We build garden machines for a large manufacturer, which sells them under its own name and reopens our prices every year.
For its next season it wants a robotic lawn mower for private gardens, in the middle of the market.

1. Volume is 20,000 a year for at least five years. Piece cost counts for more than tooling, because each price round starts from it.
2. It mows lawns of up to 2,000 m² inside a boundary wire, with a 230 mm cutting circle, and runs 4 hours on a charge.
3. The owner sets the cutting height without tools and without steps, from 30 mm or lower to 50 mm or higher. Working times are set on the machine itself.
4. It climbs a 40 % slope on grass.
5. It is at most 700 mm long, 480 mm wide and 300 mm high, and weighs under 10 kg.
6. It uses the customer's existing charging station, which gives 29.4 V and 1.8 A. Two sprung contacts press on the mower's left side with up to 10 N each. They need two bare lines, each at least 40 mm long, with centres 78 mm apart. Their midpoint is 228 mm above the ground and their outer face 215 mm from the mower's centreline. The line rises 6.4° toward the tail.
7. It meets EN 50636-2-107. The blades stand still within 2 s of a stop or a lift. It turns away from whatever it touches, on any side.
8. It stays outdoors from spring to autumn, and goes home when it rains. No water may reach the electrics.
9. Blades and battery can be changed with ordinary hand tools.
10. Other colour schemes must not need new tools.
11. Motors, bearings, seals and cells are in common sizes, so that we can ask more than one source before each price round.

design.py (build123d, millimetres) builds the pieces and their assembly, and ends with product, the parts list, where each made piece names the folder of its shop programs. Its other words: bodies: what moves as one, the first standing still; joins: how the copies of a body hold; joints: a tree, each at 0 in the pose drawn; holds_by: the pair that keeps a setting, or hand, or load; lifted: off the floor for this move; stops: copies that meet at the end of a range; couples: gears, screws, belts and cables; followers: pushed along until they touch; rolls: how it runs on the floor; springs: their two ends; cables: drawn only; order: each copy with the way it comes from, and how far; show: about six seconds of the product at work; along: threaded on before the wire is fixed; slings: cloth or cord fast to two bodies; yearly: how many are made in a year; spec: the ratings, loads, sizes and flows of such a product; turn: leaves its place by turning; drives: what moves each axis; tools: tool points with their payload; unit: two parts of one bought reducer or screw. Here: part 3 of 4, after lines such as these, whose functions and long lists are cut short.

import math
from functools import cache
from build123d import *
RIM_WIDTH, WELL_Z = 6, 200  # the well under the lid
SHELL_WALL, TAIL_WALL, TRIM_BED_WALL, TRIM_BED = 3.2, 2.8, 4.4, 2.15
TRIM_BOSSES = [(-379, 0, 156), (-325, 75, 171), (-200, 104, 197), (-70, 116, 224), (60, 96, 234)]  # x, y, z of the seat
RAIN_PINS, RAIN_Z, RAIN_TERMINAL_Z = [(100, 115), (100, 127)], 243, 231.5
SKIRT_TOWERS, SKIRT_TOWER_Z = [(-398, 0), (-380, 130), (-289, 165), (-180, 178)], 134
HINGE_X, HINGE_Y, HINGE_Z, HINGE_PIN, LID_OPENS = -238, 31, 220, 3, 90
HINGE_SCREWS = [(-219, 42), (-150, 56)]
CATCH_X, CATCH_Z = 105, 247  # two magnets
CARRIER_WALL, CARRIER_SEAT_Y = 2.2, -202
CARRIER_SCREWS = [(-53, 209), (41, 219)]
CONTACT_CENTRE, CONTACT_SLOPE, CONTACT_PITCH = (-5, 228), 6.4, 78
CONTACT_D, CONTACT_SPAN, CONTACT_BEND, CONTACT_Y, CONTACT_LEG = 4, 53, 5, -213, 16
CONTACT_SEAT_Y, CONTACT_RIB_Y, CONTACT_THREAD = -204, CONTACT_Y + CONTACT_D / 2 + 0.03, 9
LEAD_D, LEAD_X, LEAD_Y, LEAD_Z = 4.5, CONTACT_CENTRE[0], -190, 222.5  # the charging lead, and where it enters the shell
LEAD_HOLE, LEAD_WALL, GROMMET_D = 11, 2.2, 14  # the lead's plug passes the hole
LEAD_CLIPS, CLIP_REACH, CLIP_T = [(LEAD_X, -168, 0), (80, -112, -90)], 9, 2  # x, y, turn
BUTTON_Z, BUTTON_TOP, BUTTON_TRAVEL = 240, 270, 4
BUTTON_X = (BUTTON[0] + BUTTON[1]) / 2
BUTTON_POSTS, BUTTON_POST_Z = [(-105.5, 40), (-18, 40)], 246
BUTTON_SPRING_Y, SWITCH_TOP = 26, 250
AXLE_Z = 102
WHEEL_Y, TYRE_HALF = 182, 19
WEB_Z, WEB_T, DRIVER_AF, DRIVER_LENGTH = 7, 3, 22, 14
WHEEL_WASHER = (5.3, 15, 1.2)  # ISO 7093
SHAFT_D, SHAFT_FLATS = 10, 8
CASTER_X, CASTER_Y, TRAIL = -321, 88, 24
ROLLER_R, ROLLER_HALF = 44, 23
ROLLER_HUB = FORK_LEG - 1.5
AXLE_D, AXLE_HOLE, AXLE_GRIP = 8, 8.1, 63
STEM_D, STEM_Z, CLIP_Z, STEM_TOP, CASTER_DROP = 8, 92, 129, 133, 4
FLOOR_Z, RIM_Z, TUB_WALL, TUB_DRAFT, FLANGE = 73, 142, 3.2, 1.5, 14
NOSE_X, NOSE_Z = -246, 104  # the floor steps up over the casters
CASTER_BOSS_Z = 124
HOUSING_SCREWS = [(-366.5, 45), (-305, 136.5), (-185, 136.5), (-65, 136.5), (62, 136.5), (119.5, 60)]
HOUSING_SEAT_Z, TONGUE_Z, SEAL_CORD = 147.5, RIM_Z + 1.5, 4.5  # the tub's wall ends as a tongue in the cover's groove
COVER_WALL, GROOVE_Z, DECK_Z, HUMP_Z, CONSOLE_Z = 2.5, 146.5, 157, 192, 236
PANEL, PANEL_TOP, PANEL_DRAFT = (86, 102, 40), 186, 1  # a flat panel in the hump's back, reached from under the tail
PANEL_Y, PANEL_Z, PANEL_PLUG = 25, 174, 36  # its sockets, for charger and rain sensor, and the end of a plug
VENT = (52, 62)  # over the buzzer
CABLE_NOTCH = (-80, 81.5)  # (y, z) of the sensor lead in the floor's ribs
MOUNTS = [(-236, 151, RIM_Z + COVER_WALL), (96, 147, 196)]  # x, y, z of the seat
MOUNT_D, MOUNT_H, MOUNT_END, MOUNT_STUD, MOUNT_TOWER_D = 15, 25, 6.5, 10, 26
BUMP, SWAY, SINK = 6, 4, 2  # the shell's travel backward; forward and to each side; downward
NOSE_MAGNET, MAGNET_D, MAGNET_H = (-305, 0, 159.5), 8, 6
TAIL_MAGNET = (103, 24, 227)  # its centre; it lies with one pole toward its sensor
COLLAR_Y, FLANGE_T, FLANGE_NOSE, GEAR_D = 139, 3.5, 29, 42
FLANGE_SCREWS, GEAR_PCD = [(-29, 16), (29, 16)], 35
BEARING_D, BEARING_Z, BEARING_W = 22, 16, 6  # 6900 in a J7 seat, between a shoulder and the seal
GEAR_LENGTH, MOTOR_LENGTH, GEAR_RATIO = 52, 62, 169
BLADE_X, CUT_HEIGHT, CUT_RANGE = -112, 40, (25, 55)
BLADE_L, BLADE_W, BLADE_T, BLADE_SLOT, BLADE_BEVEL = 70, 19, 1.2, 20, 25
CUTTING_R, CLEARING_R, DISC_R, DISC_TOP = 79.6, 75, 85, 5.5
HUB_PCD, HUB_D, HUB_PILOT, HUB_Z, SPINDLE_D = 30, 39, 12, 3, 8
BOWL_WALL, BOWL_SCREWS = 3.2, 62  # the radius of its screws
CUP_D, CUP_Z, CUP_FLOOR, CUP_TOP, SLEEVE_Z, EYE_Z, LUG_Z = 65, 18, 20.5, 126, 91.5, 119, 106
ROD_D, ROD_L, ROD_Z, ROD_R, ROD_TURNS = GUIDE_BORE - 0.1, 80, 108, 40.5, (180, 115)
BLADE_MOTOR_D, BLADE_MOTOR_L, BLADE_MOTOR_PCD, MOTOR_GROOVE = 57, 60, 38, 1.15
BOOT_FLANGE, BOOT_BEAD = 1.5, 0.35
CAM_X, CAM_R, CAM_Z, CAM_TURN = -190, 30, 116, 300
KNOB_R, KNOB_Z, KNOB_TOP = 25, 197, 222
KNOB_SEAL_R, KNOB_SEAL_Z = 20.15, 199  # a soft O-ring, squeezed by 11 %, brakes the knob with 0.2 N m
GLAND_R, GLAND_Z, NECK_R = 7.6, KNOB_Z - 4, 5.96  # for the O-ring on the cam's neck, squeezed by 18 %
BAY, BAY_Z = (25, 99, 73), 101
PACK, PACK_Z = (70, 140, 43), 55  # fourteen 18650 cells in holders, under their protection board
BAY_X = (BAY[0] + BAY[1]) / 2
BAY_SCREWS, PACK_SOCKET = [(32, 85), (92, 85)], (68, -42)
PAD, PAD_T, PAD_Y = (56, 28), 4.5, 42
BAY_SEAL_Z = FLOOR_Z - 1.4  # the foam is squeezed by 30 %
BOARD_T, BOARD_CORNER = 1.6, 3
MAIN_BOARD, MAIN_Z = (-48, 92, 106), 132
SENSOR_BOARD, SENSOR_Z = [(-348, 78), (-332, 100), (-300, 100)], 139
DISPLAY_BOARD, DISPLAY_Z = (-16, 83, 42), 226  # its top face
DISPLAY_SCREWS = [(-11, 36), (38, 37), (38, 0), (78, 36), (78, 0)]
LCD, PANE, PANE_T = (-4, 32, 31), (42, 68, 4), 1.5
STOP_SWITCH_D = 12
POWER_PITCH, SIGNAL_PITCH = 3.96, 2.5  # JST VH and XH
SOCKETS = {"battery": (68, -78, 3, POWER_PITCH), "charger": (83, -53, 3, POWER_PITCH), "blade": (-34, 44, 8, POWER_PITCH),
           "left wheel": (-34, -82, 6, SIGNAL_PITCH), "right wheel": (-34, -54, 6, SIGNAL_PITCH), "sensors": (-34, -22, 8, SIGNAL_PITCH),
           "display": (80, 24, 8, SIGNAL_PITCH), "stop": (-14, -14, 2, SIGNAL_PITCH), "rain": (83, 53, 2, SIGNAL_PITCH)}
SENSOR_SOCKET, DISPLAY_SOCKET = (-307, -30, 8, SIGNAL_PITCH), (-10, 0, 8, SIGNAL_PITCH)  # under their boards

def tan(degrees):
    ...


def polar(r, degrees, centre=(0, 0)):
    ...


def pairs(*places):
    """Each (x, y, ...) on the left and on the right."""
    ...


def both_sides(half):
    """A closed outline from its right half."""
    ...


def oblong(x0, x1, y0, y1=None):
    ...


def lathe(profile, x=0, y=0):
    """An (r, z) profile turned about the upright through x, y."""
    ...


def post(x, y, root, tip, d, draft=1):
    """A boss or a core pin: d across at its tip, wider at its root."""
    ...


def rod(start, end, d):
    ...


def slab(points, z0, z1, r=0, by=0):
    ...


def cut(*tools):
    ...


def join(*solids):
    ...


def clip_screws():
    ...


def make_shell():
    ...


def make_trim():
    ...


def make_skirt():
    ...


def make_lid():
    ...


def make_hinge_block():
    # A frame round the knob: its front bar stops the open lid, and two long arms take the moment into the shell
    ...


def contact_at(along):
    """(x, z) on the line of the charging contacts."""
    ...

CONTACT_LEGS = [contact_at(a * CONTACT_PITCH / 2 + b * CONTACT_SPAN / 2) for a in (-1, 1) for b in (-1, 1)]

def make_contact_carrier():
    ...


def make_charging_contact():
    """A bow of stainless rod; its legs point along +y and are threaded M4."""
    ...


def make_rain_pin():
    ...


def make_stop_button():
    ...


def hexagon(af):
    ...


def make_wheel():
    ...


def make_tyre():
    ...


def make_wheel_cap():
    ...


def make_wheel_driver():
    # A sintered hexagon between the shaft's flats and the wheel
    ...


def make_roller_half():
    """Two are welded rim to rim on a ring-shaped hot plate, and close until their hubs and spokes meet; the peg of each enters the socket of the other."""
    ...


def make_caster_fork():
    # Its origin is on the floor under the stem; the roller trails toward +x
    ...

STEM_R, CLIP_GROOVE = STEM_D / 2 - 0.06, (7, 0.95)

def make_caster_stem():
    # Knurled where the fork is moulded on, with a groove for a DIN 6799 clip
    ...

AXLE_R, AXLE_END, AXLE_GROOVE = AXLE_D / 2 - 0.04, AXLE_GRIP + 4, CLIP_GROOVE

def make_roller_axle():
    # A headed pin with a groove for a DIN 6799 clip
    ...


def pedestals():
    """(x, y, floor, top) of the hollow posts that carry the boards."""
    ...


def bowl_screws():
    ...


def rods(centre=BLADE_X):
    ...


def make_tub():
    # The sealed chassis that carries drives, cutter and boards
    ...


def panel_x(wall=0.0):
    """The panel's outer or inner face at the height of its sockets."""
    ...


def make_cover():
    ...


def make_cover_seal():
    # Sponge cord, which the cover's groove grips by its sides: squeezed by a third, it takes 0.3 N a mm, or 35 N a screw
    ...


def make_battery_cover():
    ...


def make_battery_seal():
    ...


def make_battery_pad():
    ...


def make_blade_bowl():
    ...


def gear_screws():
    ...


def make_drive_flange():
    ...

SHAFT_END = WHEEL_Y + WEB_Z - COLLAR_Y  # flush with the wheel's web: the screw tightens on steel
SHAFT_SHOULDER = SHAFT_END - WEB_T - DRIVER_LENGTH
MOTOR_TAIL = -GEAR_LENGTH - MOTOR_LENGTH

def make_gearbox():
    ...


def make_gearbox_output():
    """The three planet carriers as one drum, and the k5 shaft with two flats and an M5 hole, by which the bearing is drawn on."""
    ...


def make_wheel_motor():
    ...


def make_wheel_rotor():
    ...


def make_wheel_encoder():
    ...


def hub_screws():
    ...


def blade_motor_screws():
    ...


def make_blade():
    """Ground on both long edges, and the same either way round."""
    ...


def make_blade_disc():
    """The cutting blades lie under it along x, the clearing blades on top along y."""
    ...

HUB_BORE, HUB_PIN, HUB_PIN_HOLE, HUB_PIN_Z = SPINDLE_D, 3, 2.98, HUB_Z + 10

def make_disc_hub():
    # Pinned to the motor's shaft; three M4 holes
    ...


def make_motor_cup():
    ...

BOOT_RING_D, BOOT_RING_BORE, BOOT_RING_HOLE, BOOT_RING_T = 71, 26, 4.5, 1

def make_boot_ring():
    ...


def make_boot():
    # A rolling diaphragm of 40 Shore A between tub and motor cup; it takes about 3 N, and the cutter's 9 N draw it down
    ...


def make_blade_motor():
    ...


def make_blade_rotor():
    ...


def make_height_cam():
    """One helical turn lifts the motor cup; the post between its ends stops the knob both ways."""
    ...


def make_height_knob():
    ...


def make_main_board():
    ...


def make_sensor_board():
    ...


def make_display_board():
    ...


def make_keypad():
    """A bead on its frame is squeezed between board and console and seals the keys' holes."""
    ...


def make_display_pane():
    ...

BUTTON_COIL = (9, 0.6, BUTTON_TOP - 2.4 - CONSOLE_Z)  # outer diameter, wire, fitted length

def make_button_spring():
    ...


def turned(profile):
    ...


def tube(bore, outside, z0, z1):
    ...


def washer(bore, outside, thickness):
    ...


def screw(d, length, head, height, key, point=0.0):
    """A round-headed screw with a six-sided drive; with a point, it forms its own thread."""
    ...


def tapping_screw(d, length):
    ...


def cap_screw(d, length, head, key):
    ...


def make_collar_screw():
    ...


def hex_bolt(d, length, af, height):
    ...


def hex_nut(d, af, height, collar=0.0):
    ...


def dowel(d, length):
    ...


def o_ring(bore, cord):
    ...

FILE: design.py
def e_clip(groove, outside, thickness):
    with BuildPart() as clip:
        join(lathe(oblong(groove / 2, outside / 2, 0, thickness)))
        cut(slab(both_sides([(0, 0.41 * groove), (outside, 0.5 * groove)]), -1, 2))
    return clip.part


def make_caster_cap():
    """Stretched over the boss, it shuts the stem's bore off from the room inside."""
    mouth, top = CASTER_BOSS_Z - 8, SENSOR_Z - 1
    return turned([(7.6, mouth), (9, mouth), (9, top - 1), (8, top), (0, top), (0, top - 1.2), (7.6, top - 1.2)])


def make_caster_bush():
    """8 x 10 x 8 with a flange, which lies above z = 0."""
    return turned([(4.02, 1), (7.5, 1), (7.5, 0), (5, 0), (5, -6.5), (4.7, -7), (4.02, -7)])


def make_guide_bush():
    """6 x 8 x 6 with a flange, which lies above z = 0."""
    return turned([(3.02, 1), (6, 1), (6, 0), (4, 0), (4, -4.5), (3.7, -5), (3.02, -5)])


MOUNT_WAIST = (MOUNT_D / 2 - 1.5, MOUNT_H / 2)


def make_mount_foot():
    r = MOUNT_D / 2
    return turned([(2, 0), (r, 0), (r, MOUNT_END), MOUNT_WAIST, (0, MOUNT_H / 2), (0, MOUNT_END - 1), (2, MOUNT_END - 1)])


def make_mount_head():
    r, tip = MOUNT_D / 2, MOUNT_H + MOUNT_STUD
    return turned([(0, MOUNT_H / 2), MOUNT_WAIST, (r, MOUNT_H - MOUNT_END), (r, MOUNT_H), (2, MOUNT_H), (2, tip - 0.5), (1.5, tip), (0, tip)])


def make_grommet():
    bore, neck, lip, half = LEAD_D / 2, LEAD_HOLE / 2, GROMMET_D / 2, LEAD_WALL / 2
    return turned([(bore, -half - 1.5), (lip - 1, -half - 1.5), (lip, -half), (neck, -half), (neck, half), (lip, half), (lip - 1, half + 1.5), (bore, half + 1.5)])


def make_lead_clip():
    """The lead runs along y through its origin."""
    r = LEAD_D / 2 + 1
    with BuildPart() as clip:
        join(rod((0, -4, 0), (0, 4, 0), 2 * r), slab(oblong(0, CLIP_REACH + 4, 4), -r, CLIP_T - r))
        cut(rod((0, -5, 0), (0, 5, 0), LEAD_D), post(CLIP_REACH, 0, -r - 1, 0, 3.2, 0))
    return clip.part


def make_shaft_seal():
    """10 x 22 x 6, lip inward."""
    return turned([(SHAFT_D / 2, 0.5), (6.5, 0.5), (6.5, 4.5), (9.5, 4.5), (9.5, 0), (BEARING_D / 2, 0), (BEARING_D / 2, 6), (5.6, 6), (SHAFT_D / 2, 2)])


def make_panel_socket():
    """M8, fitted from inside with its lead on it, with a sealing ring in its flange; z = 0 is the panel's inner face."""
    with BuildPart() as part:
        join(slab(hexagon(11), -2, 0), lathe([(0, -9), (4, -9), (4, 12), (2.8, 12), (2.8, 6), (0, 6)]))
    return part.part


def make_panel_plug():
    return turned([(4, 6), (5, 6), (5, 14), (4.5, 14), (4.5, PANEL_PLUG - 8), (3, PANEL_PLUG), (0, PANEL_PLUG), (0, 12), (4, 12)])


def make_rain_terminal():
    """A sprung sleeve for a 3 mm pin, its mouth at z = 0."""
    return turned([(1.48, 0), (2, 0), (2, -6), (1.3, -7), (1.3, -12), (0, -12), (0, -5), (1.48, -5)])


def make_ring_terminal():
    """For M4, its barrel along +x."""
    with BuildPart() as terminal:
        join(lathe(oblong(2.15, 3.6, 0, 0.8)), slab(oblong(3, 8, 1.5), 0, 0.8), rod((6, 0, 1.5), (11, 0, 1.5), 3))
    return terminal.part


def make_battery():
    """Two layers of seven cells and the protection board in a shrink sleeve, with a socket on top."""
    length, width, height = PACK
    plug_in = socket(3, POWER_PITCH).translate((PACK_SOCKET[0] - BAY_X, PACK_SOCKET[1], height))
    with BuildPart() as pack:
        with BuildSketch(Plane.YZ):
            with Locations((0, height / 2)):
                RectangleRounded(width, height, 6)
        extrude(amount=length / 2, both=True)
        join(plug_in)
    return pack.part


def make_lcd():
    with BuildPart() as lcd:
        join(slab(oblong(*LCD), 0, 6.5))
        cut(slab(oblong(LCD[0] + 3, LCD[1] - 3, LCD[2] - 3), 6.2, 7))
    return lcd.part


def make_stop_switch():
    """A 12 mm panel switch with a potted lead, whose plug passes hole and nut; z = 0 is the panel's face."""
    r = STOP_SWITCH_D / 2
    with BuildPart() as switch:
        join(lathe([(4.05, 4), (7.5, 4), (8.5, 3), (8.5, 0), (r, 0), (r, -10), (r - 0.8, -10), (r - 0.8, -20), (0, -20), (0, -6), (4.05, -6)]))
    return switch.part


def make_switch_plunger():
    return turned([(0, -1), (4, -1), (4, SWITCH_TOP - CONSOLE_Z - 0.5), (3.5, SWITCH_TOP - CONSOLE_Z), (0, SWITCH_TOP - CONSOLE_Z)])


def socket_size(ways, pitch):
    """Half its depth, half its length, and its height."""
    return (4.2, ways * pitch / 2, 9.4) if pitch == POWER_PITCH else (2.9, ways * pitch / 2 + 1.2, 7)


def socket(ways, pitch):
    x, y, height = socket_size(ways, pitch)
    with BuildPart() as part:
        join(slab(oblong(-x, x, y), 0, height))
        cut(slab(oblong(0.8 - x, x - 0.8, y - 0.8), 2, height + 1), slab(oblong(0, x + 1, 0.8), 3, height + 1))
    return part.part


def plug(ways, pitch):
    """With the rib that keys it in its socket."""
    x, y, height = socket_size(ways, pitch)
    with BuildPart() as part:
        join(slab(oblong(0.85 - x, x - 0.85, y - 0.85), 2, height + 3), slab(oblong(0, x, 0.7), 3.2, height + 3))
    return part.part


# ---- Places ----
def down(x, y, z):
    return Location((x, y, z))


def up(x, y, z):
    return Location((x, y, z), (180, 0, 0))


def from_left(x, y, z, turn=0):
    """Its z points to the robot's left."""
    return Location((x, y, z), (90, 0, turn))


def both_axles(y):
    return [Location((0, -y, AXLE_Z), (90, 0, 0)), Location((0, y, AXLE_Z), (-90, 0, 180))]


def each(places, piece):
    return [place * piece for place in places]


WHEELS, DRIVES = both_axles(WHEEL_Y), both_axles(COLLAR_Y)
CASTERS = [down(x, y, 0) for x, y in pairs((CASTER_X, CASTER_Y))]
CUTTER = down(BLADE_X, 0, CUT_HEIGHT)
BLADE_SEATS = [(CUTTING_R, 0, 0), (CUTTING_R, 180, 0), (CLEARING_R, 90, DISC_TOP), (CLEARING_R, 270, DISC_TOP)]  # radius, angle, height
KNOB = Location((CAM_X, 0, 0), (0, 0, -CAM_TURN * (CUT_HEIGHT - CUT_RANGE[0]) / (CUT_RANGE[1] - CUT_RANGE[0])))
MAIN_TOP = MAIN_Z + BOARD_T
TERMINALS = [(CONTACT_LEGS[0], CONTACT_SLOPE), (CONTACT_LEGS[3], 180 + CONTACT_SLOPE)]
PANEL_SEATS = [Location((panel_x(COVER_WALL), y, PANEL_Z), (0, 90 - PANEL_DRAFT, 0)) for y in (-PANEL_Y, PANEL_Y)]
ROLLER_HALVES = [caster * Location((TRAIL, 0, ROLLER_R), (a, 0, 0)) for caster in CASTERS for a in (90, -90)]
MOUNT_SEATS = [down(*at) for at in pairs(*MOUNTS)]


def on_drives(z):
    return [drive * Pos(0, 0, z) for drive in DRIVES]


def sockets(ways, pitch):
    places = [down(x, y, MAIN_TOP) for x, y, *kind in SOCKETS.values() if kind == [ways, pitch]]
    return places + [up(x, y, z) for (x, y, *kind), z in ((SENSOR_SOCKET, SENSOR_Z), (DISPLAY_SOCKET, DISPLAY_Z - BOARD_T)) if kind == [ways, pitch]]


if __name__ == "__main__":
    assembly = Compound(children=[
        Location() * make_tub(),  # Tub-1
        Location() * make_cover(),  # Cover-1
        Location() * make_cover_seal(),  # Cover seal-1
        *each([down(x, y, HOUSING_SEAT_Z) for x, y in pairs(*HOUSING_SCREWS)], tapping_screw(3.9, 16)),  # Housing screw
        *each(PANEL_SEATS, make_panel_socket()),  # Panel socket
        *each([seat * Pos(0, 0, COVER_WALL + 0.05) for seat in PANEL_SEATS], hex_nut(8, 10, 2.5)),  # Panel nut
        *each(PANEL_SEATS, make_panel_plug()),  # Panel plug
        down(*VENT, HUMP_Z) * tube(0, 14, 0, 0.3),  # Vent-1
        Location() * make_blade_bowl(),  # Blade bowl-1
        *each([up(x, y, FLOOR_Z - BOWL_WALL) for x, y in bowl_screws()], tapping_screw(3.9, 13)),  # Bowl screw

        down(BAY_X, 0, PACK_Z) * make_battery(),  # Battery-1
        *each([down(BAY_X, y, PACK_Z - 3) for y in (-PAD_Y, PAD_Y)] + [down(BAY_X, 0, BAY_Z - PAD_T)], make_battery_pad()),  # Battery pad
        Location() * make_battery_cover(),  # Battery cover-1
        down(BAY_X, 0, BAY_SEAL_Z) * make_battery_seal(),  # Battery seal-1
        *each([up(x, y, BAY_SEAL_Z - TUB_WALL) for x, y in pairs(*BAY_SCREWS)], tapping_screw(3.9, 13)),  # Battery cover screw

        *each(DRIVES, make_gearbox()),  # Gearbox
        *each(DRIVES, make_gearbox_output()),  # Gearbox output
        *each(DRIVES, make_wheel_motor()),  # Wheel motor
        *each(DRIVES, make_wheel_rotor()),  # Wheel rotor
        *each(DRIVES, make_wheel_encoder()),  # Wheel encoder
        *each(DRIVES, make_drive_flange()),  # Drive flange
        *each([drive * down(x, y, FLANGE_T) for drive in DRIVES for x, y in gear_screws()], cap_screw(3, 10, 5.5, 2.5)),  # Gearbox screw
        *each([drive * down(x, y, FLANGE_T) for drive in DRIVES for x, y in pairs(*FLANGE_SCREWS)], tapping_screw(3.9, 13)),  # Flange screw
        *each(on_drives(0.75), o_ring(47, 2)),  # Flange O-ring
        *each(on_drives(BEARING_Z), tube(14.4, BEARING_D, 0, BEARING_W)),  # Bearing outer ring
        *each(on_drives(BEARING_Z), tube(SHAFT_D, 13.8, 0, BEARING_W)),  # Bearing inner ring
        *each(on_drives(BEARING_Z + BEARING_W), make_shaft_seal()),  # Shaft seal
        *each(on_drives(SHAFT_SHOULDER), make_wheel_driver()),  # Wheel driver
        *each(WHEELS, make_wheel()),  # Wheel
        *each(WHEELS, make_tyre()),  # Tyre
        *each(WHEELS, make_wheel_cap()),  # Wheel cap
        *each([wheel * Pos(0, 0, WEB_Z) for wheel in WHEELS], washer(*WHEEL_WASHER)),  # Wheel washer
        *each([wheel * Pos(0, 0, WEB_Z + WHEEL_WASHER[2]) for wheel in WHEELS], cap_screw(5, 12, 8.5, 4)),  # Wheel screw

        *each([caster * place for caster in CASTERS for place in (up(0, 0, NOSE_Z), down(0, 0, CASTER_BOSS_Z))], make_caster_bush()),  # Caster bush
        *each(CASTERS, make_caster_fork()),  # Caster fork
        *each(CASTERS, make_caster_stem()),  # Caster stem
        *each([caster * Pos(0, 0, CLIP_Z) for caster in CASTERS], e_clip(CLIP_GROOVE[0], 14, 0.9)),  # Stem clip
        *each([caster * Pos(0, 0, STEM_TOP) for caster in CASTERS], tube(0, 6, 0, 3)),  # Lift magnet
        *each(CASTERS, make_caster_cap()),  # Caster cap
        *each([caster * from_left(TRAIL, AXLE_GRIP / 2, ROLLER_R) for caster in CASTERS], make_roller_axle()),  # Roller axle
        *each([caster * from_left(TRAIL, -AXLE_GRIP / 2, ROLLER_R) for caster in CASTERS], e_clip(AXLE_GROOVE[0], 14, 0.9)),  # Axle clip
        *each(ROLLER_HALVES, make_roller_half()),  # Roller half
        *each([half * Pos(0, 0, ROLLER_HUB) for half in ROLLER_HALVES], make_caster_bush()),  # Roller bush

        *each([down(x, y, ROD_Z) for x, y in rods()], dowel(ROD_D, ROD_L)),  # Guide rod
        CUTTER * make_motor_cup(),  # Motor cup-1
        *each([CUTTER * up(*rods(0)[0], SLEEVE_Z), CUTTER * down(*rods(0)[0], CUP_TOP)], make_guide_bush()),  # Guide bush
        CUTTER * Pos(0, 0, CUP_FLOOR - MOTOR_GROOVE / 2) * o_ring(45, 1.5),  # Motor O-ring-1
        CUTTER * make_blade_motor(),  # Blade motor-1
        CUTTER * make_blade_rotor(),  # Blade rotor-1
        down(BLADE_X, 0, 0) * make_boot(),  # Boot-1
        CUTTER * Pos(0, 0, CUP_Z - BOOT_FLANGE - BOOT_RING_T) * make_boot_ring(),  # Boot ring-1
        *each([CUTTER * up(x, y, CUP_Z - BOOT_FLANGE - BOOT_RING_T) for x, y in blade_motor_screws()], screw(4, 10, 7.6, 2.2, 2.5)),  # Motor screw
        CUTTER * make_disc_hub(),  # Disc hub-1
        CUTTER * from_left(0, 7, HUB_PIN_Z) * dowel(HUB_PIN, 14),  # Hub pin-1
        CUTTER * make_blade_disc(),  # Blade disc-1
        *each([CUTTER * up(x, y, HUB_Z - 2.5) for x, y in hub_screws()], washer(4.3, 9, 0.8)),  # Hub washer
        *each([CUTTER * up(x, y, HUB_Z - 3.3) for x, y in hub_screws()], hex_bolt(4, 10, 7, 2.8)),  # Hub screw
        *each([CUTTER * Location((*polar(r, a), z), (0, 0, a)) for r, a, z in BLADE_SEATS], make_blade()),  # Blade
        *each([CUTTER * up(*polar(r, a), 1 if z else 0) for r, a, z in BLADE_SEATS], hex_bolt(5, 12, 8, 3.5)),  # Blade screw
        *each([CUTTER * down(*polar(r, a), DISC_TOP + BLADE_T * bool(z)) for r, a, z in BLADE_SEATS], hex_nut(5, 8, 4.7, 1.5)),  # Blade nut
        KNOB * make_height_cam(),  # Height cam-1
        KNOB * make_height_knob(),  # Height knob-1
        down(CAM_X, 0, KNOB_Z + 14.5) * tapping_screw(3.9, 13),  # Knob screw-1
        down(CAM_X, 0, GLAND_Z + 1) * o_ring(11.5, 2),  # Cam O-ring-1
        down(CAM_X, 0, KNOB_SEAL_Z + 1) * o_ring(40, 2),  # Knob O-ring-1

        down(0, 0, MAIN_Z) * make_main_board(),  # Main board-1
        down(0, 0, SENSOR_Z) * make_sensor_board(),  # Sensor board-1
        *each([down(x, y, top + BOARD_T) for x, y, _, top in pedestals()], tapping_screw(2.9, 8)),  # Board screw
        down(0, 0, DISPLAY_Z - BOARD_T) * make_display_board(),  # Display board-1
        *each([up(x, y, DISPLAY_Z - BOARD_T) for x, y in pairs(*DISPLAY_SCREWS)], tapping_screw(2.9, 8)),  # Display screw
        down(0, 0, DISPLAY_Z) * make_lcd(),  # LCD-1
        down((LCD[0] + LCD[1]) / 2, 0, CONSOLE_Z) * make_display_pane(),  # Display pane-1
        Location() * make_keypad(),  # Keypad-1
        *each(sockets(3, POWER_PITCH), socket(3, POWER_PITCH)),  # Supply socket
        *each([*sockets(3, POWER_PITCH), down(*PACK_SOCKET, PACK_Z + PACK[2])], plug(3, POWER_PITCH)),  # Supply plug
        *each(sockets(8, POWER_PITCH), socket(8, POWER_PITCH)),  # Blade socket
        *each(sockets(8, POWER_PITCH), plug(8, POWER_PITCH)),  # Blade plug
        *each(sockets(6, SIGNAL_PITCH), socket(6, SIGNAL_PITCH)),  # Six-way socket
        *each(sockets(6, SIGNAL_PITCH), plug(6, SIGNAL_PITCH)),  # Six-way plug
        *each(sockets(8, SIGNAL_PITCH), socket(8, SIGNAL_PITCH)),  # Eight-way socket
        *each(sockets(8, SIGNAL_PITCH), plug(8, SIGNAL_PITCH)),  # Eight-way plug
        *each(sockets(2, SIGNAL_PITCH), socket(2, SIGNAL_PITCH)),  # Two-way socket
        *each(sockets(2, SIGNAL_PITCH), plug(2, SIGNAL_PITCH)),  # Two-way plug

        down(BUTTON_X, 0, CONSOLE_Z) * make_stop_switch(),  # Stop switch-1
        down(BUTTON_X, 0, CONSOLE_Z) * make_switch_plunger(),  # Switch plunger-1
        up(BUTTON_X, 0, CONSOLE_Z - COVER_WALL) * hex_nut(STOP_SWITCH_D, 15, 2.5),  # Switch nut-1
        Location() * make_stop_button(),  # Stop button-1
        *each([down(x, y, CONSOLE_Z) for x, y in pairs((BUTTON_X, BUTTON_SPRING_Y))], make_button_spring()),  # Button spring
        *each([down(x, y, BUTTON_POST_Z) for x, y in pairs(*BUTTON_POSTS)], make_collar_screw()),  # Button screw

        Location() * make_shell(),  # Shell-1
        *each([up(x, y, z + MOUNT_H) for x, y, z in pairs(*MOUNTS)], tube(4, 5, -8, 0)),  # Mount insert
        *each(MOUNT_SEATS, make_mount_foot()),  # Mount foot
        *each(MOUNT_SEATS, make_mount_head()),  # Mount head
        *each([up(x, y, z - COVER_WALL) for x, y, z in pairs(*MOUNTS)], washer(4.3, 9, 0.8)),  # Mount washer
        *each([up(x, y, z - COVER_WALL - 0.8) for x, y, z in pairs(*MOUNTS)], screw(4, 8, 7.6, 2.2, 2.5)),  # Mount screw
        *each([down(*NOSE_MAGNET), Location(TAIL_MAGNET, (0, 90, 0)) * Pos(0, 0, -MAGNET_H / 2)], tube(0, MAGNET_D, 0, MAGNET_H)),  # Shell magnet
        from_left(LEAD_X, LEAD_Y, LEAD_Z) * make_grommet(),  # Grommet-1
        *each([Location((x, y, LEAD_Z), (0, 0, turn)) for x, y, turn in LEAD_CLIPS], make_lead_clip()),  # Lead clip
        *each([up(x, y, z - CLIP_T) for x, y, z in clip_screws()], tapping_screw(2.9, 8)),  # Clip screw
        Location() * make_trim(),  # Trim-1
        *each([up(x, y, z - 2.2) for x, y, z in pairs(*TRIM_BOSSES)], tapping_screw(2.9, 9.5)),  # Trim screw
        Location() * make_skirt(),  # Skirt-1
        *each([up(x, y, SKIRT_TOWER_Z - 2.4) for x, y in pairs(*SKIRT_TOWERS)], tapping_screw(3.9, 13)),  # Skirt screw
        Location() * make_contact_carrier(),  # Contact carrier-1
        *each([from_left(x, CARRIER_SEAT_Y, z) for x, z in CARRIER_SCREWS], tapping_screw(2.9, 13)),  # Carrier screw
        *each([Location((x, CONTACT_Y, z), (0, -CONTACT_SLOPE, 0)) for x, z in (contact_at(-CONTACT_PITCH / 2), contact_at(CONTACT_PITCH / 2))], make_charging_contact()),  # Charging contact

        *each([Location((x, CONTACT_SEAT_Y, z), (-90, 0, -turn)) for (x, z), turn in TERMINALS], make_ring_terminal()),  # Ring terminal
        *each([Location((x, CONTACT_SEAT_Y + 0.8 * (k in (0, 3)), z), (-90, 0, 0)) for k, (x, z) in enumerate(CONTACT_LEGS)], hex_nut(4, 7, 3.2, 1.8)),  # Contact nut
        *each([down(x, y, RAIN_Z) for x, y in RAIN_PINS], make_rain_pin()),  # Rain pin
        *each([down(x, y, RAIN_TERMINAL_Z) for x, y in RAIN_PINS], make_rain_terminal()),  # Rain terminal
        Location() * make_lid(),  # Lid-1
        Location() * make_hinge_block(),  # Hinge block-1
        *each([from_left(HINGE_X, y + 6, HINGE_Z) for y in (-HINGE_Y, HINGE_Y)], dowel(HINGE_PIN, 12)),  # Hinge pin
        *each([up(x, y, WELL_Z - SHELL_WALL) for x, y in pairs(*HINGE_SCREWS)], tapping_screw(2.9, 9.5)),  # Hinge screw
        *each([down(CATCH_X, 0, CATCH_Z - 3), down(CATCH_X, 0, CATCH_Z)], tube(0, 8, 0, 3)),  # Lid magnet
    ])


# ---- The product ----
def copies(name, first, last=None):
    """copies("Pin", 3) is Pin-1 to Pin-3, copies("Pin", 4, 6) is Pin-4 to Pin-6."""
    return [f"{name}-{k}" for k in (range(first, last + 1) if last else range(1, first + 1))]


def made(name, material, finish, **more):
    return {name: {"folder": name.lower().replace(" ", "_"), "material": material, "finish": finish, **more}}


def bought(what, finish=None, grams=None, material=None, **more):
    return {"bought": what, **{key: value for key, value in dict(finish=finish, grams=grams, material=material, **more).items() if value}}


def thread(male, d, pitch, start, end):
    return {"male": male, "d": d, "pitch": pitch, "from": list(start), "to": list(end)}


def put(what, way=None, travel=40, **more):
    return {"put": [what] if isinstance(what, str) else what, **({"from": way, "travel": travel} if way else {}), **more}


def group(name, *steps):
    return {"group": name, "steps": list(steps)}


def cable(d, finish, *stops):
    return {"d": d, "finish": finish, "through": [[body, list(point), list(Vector(way).normalized())] for body, point, way in stops]}


def plug_top(name):
    x, y, ways, pitch = SOCKETS[name]
    return x, y, MAIN_TOP + socket_size(ways, pitch)[2] + 3


ABOVE, BELOW, LEFT, RIGHT, AHEAD, BEHIND = [0, 0, 1], [0, 0, -1], [0, -1, 0], [0, 1, 0], [-1, 0, 0], [1, 0, 0]
PANEL_OUT = [1, 0, tan(PANEL_DRAFT)]
SWING = round(math.degrees(SWAY / math.hypot(MOUNTS[1][0] - MOUNTS[0][0], MOUNTS[0][1])), 2)
SIDES = [("left", 1, -1), ("right", 2, 1)]  # name, number of its copies, sign of y
GREY, RED, BLACK = "#666c77 plastic", "#e2201c plastic", "#1c1c1e plastic"
GEARMOTOR = f"DC motor 24 V 15 W with Hall encoder and three-stage planetary gearbox {GEAR_RATIO}:1, size 42"
BLADE_MOTOR = "brushless motor 24 V 60 W 3400 rpm, size 57, with Hall sensors and two sealed ball bearings"
STOP_SWITCH = "sealed push switch 12 mm with lead, normally closed, 30 V 2 A, opens at 1 mm of its 5 mm travel"
RUBBER_MOUNT = "waisted rubber-metal mount 15 x 25, 45 Shore A, steel ends with M4 stud and M4 socket"
CONNECTORS = {"Supply": "JST VH connector, 3-way, 10 A", "Blade": "JST VH connector, 8-way, 10 A",
              **{f"{name}-way": f"JST XH connector, {ways}-way, 3 A" for name, ways in (("Two", 2), ("Six", 6), ("Eight", 8))}}
MAIN_SOCKETS = [*copies("Supply socket", 2), "Blade socket-1", *copies("Six-way socket", 2), *copies("Eight-way socket", 2), *copies("Two-way socket", 2)]
TUB_PLUGS = ["Supply plug-1", "Blade plug-1", *copies("Six-way plug", 2), "Eight-way plug-1"]
COVER_PLUGS = ["Supply plug-2", "Eight-way plug-2", *copies("Two-way plug", 2)]  # charger, display, stop switch and rain sensor


def caster_steps(side, n, sign):
    return [group(f"{side} roller", put(f"Roller half-{2 * n - 1}"), put(f"Roller half-{2 * n}", RIGHT, 25), put(f"Roller bush-{2 * n - 1}", LEFT, 10), put(f"Roller bush-{2 * n}", RIGHT, 10)),
            group(f"{side} caster", put(f"Caster fork-{n}"), put(f"Caster stem-{n}", ABOVE, 15), put(f"@{side} roller", BELOW, 60), put(f"Roller axle-{n}", RIGHT, 75),
                  put(f"Axle clip-{n}", AHEAD, 12)),
            put(f"@{side} caster", BELOW, 40), put(f"Stem clip-{n}", AHEAD, 12), put(f"Lift magnet-{n}", ABOVE, 20), put(f"Caster cap-{n}", ABOVE, 30)]


def drive_steps(side, n, sign):
    out = [0, sign, 0]
    return [group(f"{side} drive", put([f"{name}-{n}" for name in ("Gearbox", "Gearbox output", "Wheel motor", "Wheel rotor", "Wheel encoder")]), put(f"Drive flange-{n}", out, 55),
                  put([f"Bearing outer ring-{n}", f"Bearing inner ring-{n}"], out, 40), put(f"Shaft seal-{n}", out, 35), put(copies("Gearbox screw", 4 * n - 3, 4 * n), out, 30),
                  put(f"Flange O-ring-{n}", [0, -sign, 0], 130)),
            put(f"@{side} drive", out, 130), put(copies("Flange screw", 4 * n - 3, 4 * n), out, 25)]


def wheel_steps(side, n, sign):
    out = [0, sign, 0]
    return [group(f"{side} wheel", put(f"Wheel-{n}"), put(f"Tyre-{n}", [0, -sign, 0], 45)),
            put(f"Wheel driver-{n}", out, 40), put(f"@{side} wheel", out, 60), put(f"Wheel washer-{n}", out, 25), put(f"Wheel screw-{n}", out, 30), put(f"Wheel cap-{n}", out, 25)]


def wheel_lead(side, n, sign):
    x, y, z = plug_top(f"{side} wheel")
    start = ("chassis", (-18, sign * (COLLAR_Y + MOTOR_TAIL - 4), AXLE_Z), AHEAD)
    turn = [("chassis", (-40, -40, 106), (-0.5, -1, 0.1))] if sign < 0 else [("chassis", (-34, 6, 110), (-0.2, -1, 0.3)), ("chassis", (-44, -22, 118), (-0.5, -1, 0.1))]
    return cable(4, "black PVC", start, *turn, ("chassis", (x - 27, y + 10, 126), (-0.3, -0.8, 1)), ("chassis", (x - 30, y + 2, z + 2), ABOVE),
                 ("chassis", (x - 15, y, z + 17), BEHIND), ("chassis", (x, y, z), BELOW))


def on_panel(k, z, aside=0):
    """A point on the axis of panel socket k."""
    return tuple((PANEL_SEATS[k] * Pos(0, aside, z)).position)


def panel_lead(k, name):
    """From a panel socket to the main board, with a loop that lets the cover be raised."""
    (x, y, _), side, z = plug_top(name), 2 * k - 1, PANEL_Z + 4
    return cable(3, "black PVC", ("chassis", on_panel(k, -9), AHEAD), ("chassis", (62, side * (PANEL_Y + 8), z), (-1, side * 0.2, 0)), ("chassis", (26, side * 52, z), (0, side, 0)),
                 ("chassis", (44, side * 70, z - 3), BEHIND), ("chassis", (x - 16, y + side * 5, z - 10), (1, -side * 0.4, -0.3)), ("chassis", plug_top(name), BELOW))


def charge_tail(k, finish):
    """One core of the charging lead, from a contact's outer leg to the grommet."""
    ((x, z), turn), way = TERMINALS[k], 1 - 2 * k
    tip_x, tip_z = polar(11, turn, (x, z))
    return cable(2, finish, ("shell", (tip_x, CONTACT_SEAT_Y + 1.5, tip_z), (way, 0, 0)), ("shell", (LEAD_X - way * 28, -200.5, LEAD_Z + (2 if k else -2.5)), (way, 0, -0.3 * k)),
                 ("shell", (LEAD_X - way * 9, -201, LEAD_Z - 1.5 + k), (way, 0, 0)), ("shell", (LEAD_X - way, LEAD_Y - LEAD_WALL / 2 - 1.5, LEAD_Z), RIGHT))


def charge_lead():
    """Held by two clips 16 mm over the tyre; the slack hangs behind the hump."""
    (x0, y0, _), (x1, y1, _) = LEAD_CLIPS
    return cable(LEAD_D, "black PVC", ("shell", (LEAD_X, LEAD_Y - LEAD_WALL / 2 - 1.5, LEAD_Z), RIGHT), ("shell", (x0, y0 + 5, LEAD_Z), RIGHT), ("shell", (x0 + 45, y1 - 3, LEAD_Z), (1, 0.15, 0)),
                 ("shell", (x1 - 5, y1, LEAD_Z), BEHIND), ("shell", (x1 + 5, y1, LEAD_Z), BEHIND), ("shell", (124, -102, 204), (1, 0.6, -1)), ("chassis", (147, -68, 179), (0.3, 1, -0.3)),
                 ("chassis", (151, -41, PANEL_Z), RIGHT), ("chassis", on_panel(0, PANEL_PLUG), AHEAD))


def rain_lead(k):
    (x, y), aside = RAIN_PINS[k], 2 * k - 1
    return cable(1.5, "blue PVC", ("shell", (x, y, RAIN_TERMINAL_Z - 12), BELOW), ("shell", (x + 18, 108 + 3 * k, 198), (1, -0.8, -0.7)), ("chassis", (144 + 2 * k, 70, 179), (0.3, -1, -0.3)),
                 ("chassis", (149 - aside, 39, PANEL_Z), LEFT), ("chassis", on_panel(1, PANEL_PLUG, aside), AHEAD))


product = {
    "name": "Robot lawn mower, 230 mm",
    "yearly": 20000,
    "pieces": {
        **made("Shell", "ASA", GREY), **made("Trim", "PP", RED), **made("Skirt", "ASA", RED), **made("Lid", "PC", "#7c1424 plastic"), **made("Hinge block", "PA6-GF30", BLACK),
        **made("Contact carrier", "ASA", RED), **made("Rain pin", "stainless steel 304", "stainless steel"), **made("Stop button", "ASA", RED),
        **made("Charging contact", "stainless steel 304", "stainless steel",
               threads=[thread(True, 4, 0.7, (x, CONTACT_LEG, 0), (x, CONTACT_LEG - CONTACT_THREAD, 0)) for x in (-CONTACT_SPAN / 2, CONTACT_SPAN / 2)]),
        **made("Wheel", "PP", RED), **made("Tyre", "TPE", "#262428 rubber"), **made("Wheel cap", "ASA", GREY), **made("Wheel driver", "sintered stainless steel", "stainless steel"),
        **made("Drive flange", "aluminium A380", "aluminium"),
        **made("Caster fork", "PA6-GF30", BLACK), **made("Roller half", "PP", BLACK), **made("Caster stem", "stainless steel 304", "stainless steel"),
        **made("Roller axle", "stainless steel 304", "stainless steel"),
        **made("Tub", "PP-GF30", BLACK), **made("Cover", "ASA", BLACK), **made("Blade bowl", "PP", BLACK),
        **made("Battery cover", "PP-GF30", BLACK), **made("Battery seal", "foam", "black foam"), **made("Battery pad", "foam", "dark grey foam"),
        **made("Motor cup", "PP-GF30", BLACK), **made("Boot", "rubber EPDM", "black rubber"), **made("Boot ring", "stainless steel 304", "stainless steel"),
        **made("Disc hub", "aluminium 6061-T6", "aluminium"), **made("Blade disc", "PA6-GF30", BLACK), **made("Blade", "stainless steel 420", "stainless steel"),
        **made("Height cam", "acetal (POM)", "white plastic"), **made("Height knob", "ASA", RED),
        **made("Main board", "FR4", "green"), **made("Sensor board", "FR4", "green"), **made("Display board", "FR4", "green"),
        **made("Keypad", "silicone", "grey rubber"), **made("Display pane", "PC", "clear"),
        **made("Button spring", "stainless steel 304", "stainless steel"),

        "Gearbox": bought(GEARMOTOR, "steel", 170, "steel", threads=[thread(False, 3, 0.5, (x, y, 0), (x, y, -9)) for x, y in gear_screws()]),
        "Gearbox output": bought(GEARMOTOR, "steel", 150, "steel", threads=[thread(False, 5, 0.8, (0, 0, SHAFT_END), (0, 0, SHAFT_END - 14))]),
        "Wheel motor": bought(GEARMOTOR, "zinc steel", 200, "steel"), "Wheel rotor": bought(GEARMOTOR, "copper", 110, "steel"), "Wheel encoder": bought(GEARMOTOR, BLACK, 12, "PA6"),
        "Blade motor": bought(BLADE_MOTOR, "black paint", 430, "aluminium", threads=[thread(False, 4, 0.7, (x, y, CUP_FLOOR), (x, y, CUP_FLOOR + 8)) for x, y in blade_motor_screws()]),
        "Blade rotor": bought(BLADE_MOTOR, "steel", 170, "steel"),
        "Battery": bought("lithium-ion pack 25.2 V 5 Ah, 7S2P 18650, with protection board, thermistor and JST VH socket", "yellow plastic", 720),
        "LCD": bought("graphic LCD module 128 x 64, 3.3 V, I2C", "#8fa090 plastic", 22, "glass"),
        "Stop switch": bought(STOP_SWITCH, BLACK, 6, "PA6", threads=[thread(True, STOP_SWITCH_D, 0.75, (0, 0, 0), (0, 0, -10))]), "Switch plunger": bought(STOP_SWITCH, RED, 1, "PA6"),
        "Switch nut": bought("panel nut M12 x 0.75", "nickel", 2, "brass", threads=[thread(False, STOP_SWITCH_D, 0.75, (0, 0, 0), (0, 0, 2.5))]),
        **{f"{name} {half}": bought(what, "white plastic", 1.5, "PA6") for name, what in CONNECTORS.items() for half in ("socket", "plug")},
        "Ring terminal": bought("ring terminal M4, 1 mm2", "tin", 0.6, "copper"), "Rain terminal": bought("crimp socket clip for a 3 mm pin", "tin", 0.5, "brass"),
        "Panel socket": bought("sealed M8 panel socket for rear mounting, 2-way, 4 A, IP67", "nickel", 7, "brass", threads=[thread(True, 8, 1, (0, 0, 0), (0, 0, 12))]),
        "Panel plug": bought("straight M8 plug, 2-way, 4 A, IP67", BLACK, 6, "PA6", threads=[thread(False, 8, 1, (0, 0, 6), (0, 0, 12))]),
        "Grommet": bought("slit rubber grommet 4.5 x 11", "black rubber", 0.6, "rubber EPDM"), "Lead clip": bought("nylon P-clip for a 4.5 mm cable", BLACK, 0.4, "PA6"),
        "Cover seal": bought("closed-cell EPDM sponge cord 4.5 mm, glued to a ring", "dark grey foam", 10, "foam"),
        "Mount foot": bought(RUBBER_MOUNT, "black rubber", 5, "steel", threads=[thread(False, 4, 0.7, (0, 0, 0), (0, 0, MOUNT_END - 1))]),
        "Mount head": bought(RUBBER_MOUNT, "black rubber", 5, "steel", threads=[thread(True, 4, 0.7, (0, 0, MOUNT_H), (0, 0, MOUNT_H + MOUNT_STUD))]),
        "Mount insert": bought("INSERT M4x8"), "Mount screw": bought("ISO7380 M4x8 with locking patch"), "Mount washer": bought("ISO7089 M4"),
        "Panel nut": bought("panel nut M8 x 1", "nickel", 1, "brass", threads=[thread(False, 8, 1, (0, 0, 0), (0, 0, 2.5))]),
        "Vent": bought("acoustic vent 14 mm, IP67, on a self-adhesive polyester ring", "white plastic", 0.1, "PET"),
        "Caster cap": bought("rubber end cap 16 x 21", "black rubber", 2, "rubber EPDM"),
        "Bearing outer ring": bought("BEARING 6900"), "Bearing inner ring": bought("BEARING 6900"), "Shaft seal": bought("shaft seal 10 x 22 x 6", "black rubber", 3, "rubber NBR"),
        **{f"{use} bush": bought(f"self-lubricating flanged bush {size}", "#c8b45a plastic", 0.5, "acetal (POM)") for use, size in (("Caster", "8 x 10 x 8"), ("Roller", "8 x 10 x 8"), ("Guide", "6 x 8 x 6"))},
        "Flange O-ring": bought("ORING 47x2"), "Cam O-ring": bought("ORING 11.5x2 with silicone grease", material="rubber NBR"), "Knob O-ring": bought("ORING 40x2 with silicone grease, 50 Shore A", material="rubber NBR"), "Motor O-ring": bought("ORING 45x1.5"),
        "Lift magnet": bought("MAGNET 6x3"), "Shell magnet": bought("MAGNET 8x6"), "Lid magnet": bought("MAGNET 8x3"),
        "Stem clip": bought("DIN6799 7"), "Axle clip": bought("DIN6799 7"), "Hub pin": bought("ISO2338 3x14"),
        "Guide rod": bought("ground stainless rod 5.9 h9 x 80, chamfered", "stainless steel", 17, "stainless steel 303"),
        "Hinge pin": bought("stainless pin with centre grooves, ISO 8742, 3 x 12", "stainless steel", 0.7, "stainless steel 303"),
        **{f"{use} screw": bought("TAPPING 3.9x13") for use in ("Bowl", "Battery cover", "Flange", "Skirt", "Knob")}, "Housing screw": bought("TAPPING 3.9x16"),
        **{f"{use} screw": bought("TAPPING 2.9x9.5") for use in ("Trim", "Hinge")},
        **{f"{use} screw": bought("TAPPING 2.9x8") for use in ("Board", "Display", "Clip")},
        "Carrier screw": bought("TAPPING 2.9x13", "blackened steel"),
        "Button screw": bought("thread-forming screw 3.9 x 9.5 with a 12 mm collar", "zinc steel", 2.2, "steel", threads=[thread(True, 3.9, -1.755, (0, 0, 0), (0, 0, -9.5))]),
        "Gearbox screw": bought("ISO4762 M3x10 with sealing and locking coat"), "Motor screw": bought("ISO7380 M4x10 with locking patch"),
        "Wheel screw": bought("ISO4762 M5x12 with locking patch"), "Wheel washer": bought("large washer 5.3 x 15 x 1.2, ISO 7093", "zinc steel", 1.5, "steel"),
        "Hub screw": bought("ISO4017 M4x10 with locking patch"), "Hub washer": bought("ISO7089 M4"),
        "Blade screw": bought("ISO4017 M5x12"), "Blade nut": bought("ISO7040 M5"), "Contact nut": bought("ISO10511 M4"),
    },
    "bodies": {
        "chassis": ["Tub-1"],
        **{f"{side} wheel": [f"{name}-{n}" for name in ("Gearbox output", "Bearing inner ring", "Wheel driver", "Wheel", "Tyre", "Wheel cap", "Wheel washer", "Wheel screw")] for side, n, _ in SIDES},
        **{f"{side} rotor": [f"Wheel rotor-{n}"] for side, n, _ in SIDES},
        **{f"{side} caster": [f"{name}-{n}" for name in ("Caster fork", "Caster stem", "Stem clip", "Lift magnet", "Roller axle", "Axle clip")] for side, n, _ in SIDES},
        **{f"{side} roller": [*copies("Roller half", 2 * n - 1, 2 * n), *copies("Roller bush", 2 * n - 1, 2 * n)] for side, n, _ in SIDES},
        "deck": ["Motor cup-1", *copies("Guide bush", 2), "Boot-1", "Motor O-ring-1", "Blade motor-1", "Boot ring-1", *copies("Motor screw", 4)],
        "disc": ["Blade rotor-1", "Disc hub-1", "Hub pin-1", "Blade disc-1", *copies("Hub washer", 3), *copies("Hub screw", 3), *copies("Blade", 4), *copies("Blade screw", 4), *copies("Blade nut", 4)],
        "knob": ["Height cam-1", "Height knob-1", "Knob screw-1"],
        "button": ["Stop button-1"],
        "plunger": ["Switch plunger-1"],
        "shell": ["Shell-1", "Trim-1", "Skirt-1", "Contact carrier-1", "Hinge block-1", *copies("Hinge pin", 2), *copies("Shell magnet", 2), "Lid magnet-1", *copies("Mount insert", 4), *copies("Mount head", 4),
                  *copies("Trim screw", 9), *copies("Skirt screw", 7), *copies("Carrier screw", 2), *copies("Charging contact", 2), *copies("Ring terminal", 2), *copies("Contact nut", 4),
                  "Grommet-1", *copies("Lead clip", 2), *copies("Clip screw", 2), *copies("Rain pin", 2), *copies("Rain terminal", 2), *copies("Hinge screw", 4)],
        "lid": ["Lid-1", "Lid magnet-2"],
    },
    # Rain pins are knurled and hinge pins grooved where they are pressed in; a caster cap is stretched over its boss
    "joins": [
        *(pair for _, n, _ in SIDES for pair in (
            [f"Tyre-{n}", f"Wheel-{n}", "overmould"], [f"Wheel cap-{n}", f"Wheel-{n}", "snap"], [f"Bearing outer ring-{n}", f"Drive flange-{n}", "press"],
            [f"Bearing inner ring-{n}", f"Gearbox output-{n}", "press"], [f"Shaft seal-{n}", f"Drive flange-{n}", "press"],
            [f"Caster fork-{n}", f"Caster stem-{n}", "overmould"], [f"Caster cap-{n}", "Tub-1", "press"], [f"Lift magnet-{n}", f"Caster stem-{n}", "glue"],
            [f"Roller half-{2 * n - 1}", f"Roller half-{2 * n}", "weld"], [f"Rain pin-{n}", "Shell-1", "press"], [f"Rain terminal-{n}", f"Rain pin-{n}", "clamp"],
            [f"Hinge pin-{n}", "Hinge block-1", "press"], [f"Guide rod-{n}", "Tub-1", "press"], [f"Guide bush-{n}", "Motor cup-1", "press"], [f"Shell magnet-{n}", "Shell-1", "glue"])),
        *(pair for n in range(1, 5) for pair in ([f"Caster bush-{n}", "Tub-1", "press"], [f"Roller bush-{n}", f"Roller half-{n}", "press"], [f"Mount insert-{n}", "Shell-1", "press"])),
        *([plug_in, "Main board-1", "solder"] for plug_in in MAIN_SOCKETS),
        ["Eight-way socket-3", "Sensor board-1", "solder"], ["Eight-way socket-4", "Display board-1", "solder"], ["LCD-1", "Display board-1", "solder"],
        ["Hub pin-1", "Disc hub-1", "press"], ["Display pane-1", "Cover-1", "glue"], ["Vent-1", "Cover-1", "glue"],
        ["Lid magnet-1", "Shell-1", "glue"], ["Lid magnet-2", "Lid-1", "glue"],
    ],
    "joints": [
        *(joint for side, _, sign in SIDES for joint in (
            {"name": f"{side} wheel", "type": "hinge", "on": "chassis", "moves": f"{side} wheel", "at": [0, sign * WHEEL_Y, AXLE_Z], "axis": LEFT},
            {"name": f"{side} rotor", "type": "hinge", "on": "chassis", "moves": f"{side} rotor", "at": [0, sign * (COLLAR_Y - GEAR_LENGTH), AXLE_Z], "axis": LEFT},
            {"name": f"{side} caster", "type": "turn-slide", "on": "chassis", "moves": f"{side} caster", "at": [CASTER_X, sign * CASTER_Y, NOSE_Z], "axis": BELOW,
             "range": [0, CASTER_DROP], "lifted": True},
            {"name": f"{side} roller", "type": "hinge", "on": f"{side} caster", "moves": f"{side} roller", "at": [CASTER_X + TRAIL, sign * CASTER_Y, ROLLER_R], "axis": LEFT})),
        {"name": "knob", "type": "hinge", "on": "chassis", "moves": "knob", "at": [CAM_X, 0, HUMP_Z], "axis": BELOW, "range": [-CAM_TURN / 2, CAM_TURN / 2], "holds_by": ["Knob O-ring-1", "Height knob-1"]},
        {"name": "height", "type": "slide", "on": "chassis", "moves": "deck", "at": [BLADE_X - ROD_R, 0, CUT_HEIGHT + LUG_Z], "axis": ABOVE, "range": [h - CUT_HEIGHT for h in CUT_RANGE]},
        {"name": "blade", "type": "hinge", "on": "deck", "moves": "disc", "at": [BLADE_X, 0, CUT_HEIGHT + CUP_FLOOR], "axis": ABOVE},
        {"name": "stop", "type": "slide", "on": "chassis", "moves": "button", "at": [BUTTON_X, 0, BUTTON_Z], "axis": BELOW, "range": [0, BUTTON_TRAVEL]},
        {"name": "plunger", "type": "slide", "on": "chassis", "moves": "plunger", "at": [BUTTON_X, 0, CONSOLE_Z], "axis": BELOW, "range": [0, BUTTON_TRAVEL]},
        {"name": "bumper", "type": "turn-slide", "on": "chassis", "moves": "shell", "at": [MOUNTS[1][0], 0, MOUNTS[1][2] + MOUNT_H / 2], "axis": BEHIND, "about": ABOVE,
         "range": {"slide": [-SWAY, BUMP], "turn": [-SWING, SWING]}},
        {"name": "lid", "type": "hinge", "on": "shell", "moves": "lid", "at": [HINGE_X, 0, HINGE_Z], "axis": LEFT, "range": [0, LID_OPENS]},
    ],
    "stops": [
        *({"joint": "knob", "at": end * CAM_TURN / 2, "between": ["Height cam-1", "Motor cup-1"]} for end in (-1, 1)),
        *({"joint": "bumper.slide", "at": end, "between": ["Shell-1", "Mount foot-1"]} for end in (-SWAY, BUMP)),
        *({"joint": "bumper.turn", "at": sign * SWING, "between": ["Shell-1", f"Mount foot-{n}"]} for _, n, sign in SIDES),
        {"joint": "stop", "at": 0, "between": ["Stop button-1", "Button screw-1"]}, {"joint": "stop", "at": BUTTON_TRAVEL, "between": ["Stop button-1", "Cover-1"]},
        {"joint": "lid", "at": 0, "between": ["Lid magnet-2", "Lid magnet-1"]}, {"joint": "lid", "at": LID_OPENS, "between": ["Lid-1", "Hinge block-1"]},
        *(stop for side, n, _ in SIDES for stop in ({"joint": f"{side} caster.slide", "at": 0, "between": [f"Caster fork-{n}", f"Caster bush-{2 * n - 1}"]},
                                                    {"joint": f"{side} caster.slide", "at": CASTER_DROP, "between": [f"Stem clip-{n}", f"Caster bush-{2 * n}"]})),
    ],
    "couples": [{"follows": f"{side} rotor", "drive": f"{side} wheel", "ratio": GEAR_RATIO, "between": [f"Wheel rotor-{n}", f"Gearbox output-{n}"], "unit": True} for side, n, _ in SIDES],
    "followers": [{"joint": "height", "between": ["Motor cup-1", "Height cam-1"], "toward": -1}, {"joint": "plunger", "between": ["Switch plunger-1", "Stop button-1"], "toward": -1}],
    # 0.025 N m at 4400 rpm through 169:1 at 70 % gives 3 N m at 26 rpm, or 1 km/h; a 45 % slope asks 1.8 N m, and 2.6 with grass and speeding up.
    # There the centre of mass, 76 mm ahead of the axle and 121 high, holds the nose down with 5.3 N m; on such a slope the controller speeds up gently.
    "drives": [*({"joint": f"{side} wheel", "by": [f"Wheel motor-{n}", f"Wheel rotor-{n}"], "rated": 3, "peak": 4.5, "speed": 156, "brake": False} for side, n, _ in SIDES),
               {"joint": "blade", "by": ["Blade motor-1", "Blade rotor-1"], "rated": 0.16, "peak": 0.3, "speed": 3400 * 6, "brake": False}],
    "tools": [{"on": "Blade disc-1", "at": [BLADE_X, 0, CUT_HEIGHT], "payload_kg": 0}],
    "rolls": {"along": AHEAD, "wheels": [wheel for side, n, _ in SIDES for wheel in ([f"{side} wheel", f"Tyre-{n}"], [f"{side} roller", *copies("Roller half", 2 * n - 1, 2 * n)])]},
    # The boot is a rubber diaphragm that rolls as the deck moves, and is never taut
    "slings": [["Boot-1", "chassis", "deck"]],
    "springs": [
        *({"copy": f"Button spring-{n}", "from": ["chassis", [BUTTON_X, sign * BUTTON_SPRING_Y, CONSOLE_Z]], "to": ["button", [BUTTON_X, sign * BUTTON_SPRING_Y, CONSOLE_Z + BUTTON_COIL[2]]]} for _, n, sign in SIDES),
    ],
    # Rails, all on the main board:
    #   VBAT 25.2 V, 10 A fuse: from the battery (J1). Charged at 29.4 V, 1.8 A from the two contacts (panel socket, J2) through a shunt, a switch and a diode;
    #     the controller opens that switch when the pack is full, under 0 C or over 45 C.
    #   VMOT 25.2 V, 6.3 A peak: VBAT behind a transistor that charges its 1300 uF with 2.5 A; it is read back. 12 V, 10 mA from it for the gate drivers.
    #   5 V, 1 A from a step-down converter, which the ON key or the dock starts and the controller holds; switched off, the mower draws 50 uA.
    #     It feeds encoders, Hall sensors, relays, buzzer and backlight. 3.3 V, 0.5 A: controller, radio, tilt sensor, both small boards.
    # Stop: the coils of relays K1 and K2 are fed through the stop switch (J8), and only while a latch is set and the controller's heartbeat runs.
    #   STOP clears the latch, and only the START key sets it. At rest the relays part all three motors from their bridges and short them, also with a flat battery:
    #   the blade stops in 1.8 s on two 1.5 ohm resistors, and on a 45 % slope the wheels only creep.
    # Loads:
    #   wheel motors, 0.7 A rated, limited to 1.1 A: an H-bridge each, through K1, with the encoder in the same six-core lead (J3, J4).
    #   blade motor, 2.5 A rated, limited to 4 A by a comparator: a three-phase bridge with dead time, through K2, with its Hall sensors, pulled up and filtered, in the same eight-core lead (J5).
    #   boundary coils, the two casters' lift sensors (a core each, pulled low if it breaks) and the shell's nose sensor: sensor board, eight-core lead (J7).
    #   LCD, six keys and the shell's tail sensor: display board, eight-core lead (J6). A shell that rises stops the blade; one that shifts any way turns the mower away.
    #   rain pins: two wires to an analogue input, which a capacitor and a resistor guard (panel socket, J9).
    # The leads of battery and cover have loops, so that each can be drawn off far enough to reach its plugs.
    "cables": [
        cable(5, "red PVC", ("chassis", (*PACK_SOCKET, PACK_Z + PACK[2] + 12.4), ABOVE), ("chassis", (68, -26, 125.5), RIGHT), ("chassis", (50, -8, 122), AHEAD), ("chassis", (32, -26, 118), LEFT),
              ("chassis", (34, -70, 114), (0.15, -1, 0)), ("chassis", (52, -96, 114), (1, -1, 0)), ("chassis", (68, -112, 135), ABOVE),
              ("chassis", (68, -112, 146), ABOVE), ("chassis", (68, -95, 163), RIGHT), ("chassis", plug_top("battery"), BELOW)),
        *(wheel_lead(*side) for side in SIDES),
        cable(5, "black PVC", ("deck", (BLADE_X + 16, 8, CUT_HEIGHT + CUP_FLOOR + BLADE_MOTOR_L), ABOVE), ("deck", (BLADE_X + 16, 8, CUT_HEIGHT + CUP_TOP + 4), ABOVE),
              ("chassis", (-66, 22, 202), (1, 0.5, 0)), ("chassis", (-35, 42, 168), (0.1, 0.2, -1)), ("chassis", plug_top("blade"), BELOW)),
        cable(4, "white PVC", ("chassis", plug_top("sensors"), ABOVE), ("chassis", (-54, -28, 164), (-1, -0.5, 0)), ("chassis", (-80, -54, 130), (-0.2, -0.5, -1)),
              ("chassis", (BLADE_X + 4, *CABLE_NOTCH), AHEAD), ("chassis", (CAM_X - 27, *CABLE_NOTCH), AHEAD), ("chassis", (-238, -76, 103), (-0.6, 0.2, 1)),
              ("chassis", (-262, -60, 118), (-1, 0.9, 0)), ("chassis", (-291, -36, 114), (-1, 0.6, 0)), ("chassis", (*SENSOR_SOCKET[:2], SENSOR_Z - 10), ABOVE)),
        cable(4, "white PVC", ("chassis", plug_top("display"), ABOVE), ("chassis", (72, 6, 164), (-0.5, -1, 0)), ("chassis", (44, -24, 168), AHEAD), ("chassis", (20, -4, 172), RIGHT),
              ("chassis", (20, 22, 176), RIGHT), ("chassis", (4, 38, 178), AHEAD), ("chassis", (-12, 22, 184), (0, -1, 0.4)), ("chassis", (*DISPLAY_SOCKET[:2], DISPLAY_Z - BOARD_T - 10), ABOVE)),
        cable(3, "yellow PVC", ("chassis", plug_top("stop"), ABOVE), ("chassis", (-14, -36, 170), LEFT), ("chassis", (-38, -62, 176), AHEAD), ("chassis", (-62, -36, 180), RIGHT),
              ("chassis", (BUTTON_X, 0, CONSOLE_Z - 20), ABOVE)),
        charge_tail(0, "red PVC"), charge_tail(1, "black PVC"), charge_lead(), panel_lead(0, "charger"), rain_lead(0), rain_lead(1), panel_lead(1, "rain"),
    ],
    "order": [
        put("Tub-1"), put(["Caster bush-1", "Caster bush-3"], BELOW, 15), put(["Caster bush-2", "Caster bush-4"], ABOVE, 30),
        *(step for side in SIDES for step in caster_steps(*side)),
        group("cup", put("Motor cup-1"), put("Guide bush-1", BELOW, 10), put("Guide bush-2", ABOVE, 10)),
        put(copies("Guide rod", 2), ABOVE, 60), put("Height cam-1", ABOVE, 60), put("@cup", ABOVE, 140), put("Motor O-ring-1", ABOVE, 110), put(["Blade motor-1", "Blade rotor-1"], ABOVE, 130),
        put("Boot-1", BELOW, 45), put("Boot ring-1", BELOW, 25), put(copies("Motor screw", 4), BELOW, 25), put("Disc hub-1", BELOW, 25), put("Hub pin-1", LEFT, 20),
        put("Blade bowl-1", BELOW, 45), put(copies("Bowl screw", 4), BELOW, 35),
        *(step for side in SIDES for step in drive_steps(*side)),
        group("sensors", put("Sensor board-1"), put("Eight-way socket-3", BELOW, 10), put("Eight-way plug-3", BELOW, 12)),
        group("main", put("Main board-1"), put(MAIN_SOCKETS, ABOVE, 10)),
        put("@sensors", ABOVE, 30), put("@main", ABOVE, 30), put(copies("Board screw", 10), ABOVE, 20),
        put(TUB_PLUGS, ABOVE, 15),
        group("display", put("Display board-1"), put("LCD-1", ABOVE, 10), put("Eight-way socket-4", BELOW, 10), put("Eight-way plug-4", BELOW, 12)),
        group("cover", put("Cover-1"), put("Display pane-1", ABOVE, 10), put("Vent-1", ABOVE, 10), put(copies("Panel socket", 2), path=[[-20 * v for v in PANEL_OUT], [0, 0, -45]]), put(copies("Panel nut", 2), PANEL_OUT, 30),
              put(["Stop switch-1", "Switch plunger-1"], ABOVE, 35), put("Switch nut-1", BELOW, 100),
              put("Keypad-1", BELOW, 100), put("@display", BELOW, 100), put(copies("Display screw", 8), BELOW, 90), put("Cover seal-1", BELOW, 12),
              put(copies("Button spring", 2), ABOVE, 15), put("Stop button-1", ABOVE, 35), put(copies("Button screw", 4), ABOVE, 35)),
        # The cover's own leads are plugged in while it is held just over the tub
        put(COVER_PLUGS, ABOVE, 15), put("@cover", ABOVE, 80), put(copies("Housing screw", 12), ABOVE, 20),
        put(["Cam O-ring-1", "Knob O-ring-1"], ABOVE, 20), put("Height knob-1", ABOVE, 20), put("Knob screw-1", ABOVE, 25),
        group("contacts", put("Contact carrier-1"), put(copies("Charging contact", 2), LEFT, 20), put(copies("Ring terminal", 2), RIGHT, 30), put(copies("Contact nut", 4), RIGHT, 30)),
        group("lid", put("Lid-1"), put("Lid magnet-2", BELOW, 10), put("Hinge block-1", BELOW, 30), put("Hinge pin-1", LEFT, 30), put("Hinge pin-2", RIGHT, 30)),
        # As the carrier goes on, its lead is threaded plug first through the shell; then the grommet and the clips go round it
        group("shell", put("Shell-1"), put(copies("Mount insert", 4), BELOW, 40), put("Shell magnet-1", BELOW, 80), put(["Shell magnet-2", "Lid magnet-1"], ABOVE, 30),
              put(copies("Rain pin", 2), ABOVE, 20), put(copies("Rain terminal", 2), BELOW, 20),
              put("Trim-1", ABOVE, 40), put(copies("Trim screw", 9), BELOW, 150), put("@contacts", LEFT, 40), put(copies("Carrier screw", 2), LEFT, 25),
              put("Grommet-1", RIGHT, 30), put(copies("Lead clip", 2), BELOW, 30), put(copies("Clip screw", 2), BELOW, 30),
              *(put([f"Mount {part}-{n}" for part in ("foot", "head")], BELOW, 45) for n in range(1, 5)),
              put("@lid", ABOVE, 60), put(copies("Hinge screw", 4), BELOW, 120), put("Skirt-1", BELOW, 60), put(copies("Skirt screw", 7), BELOW, 100)),
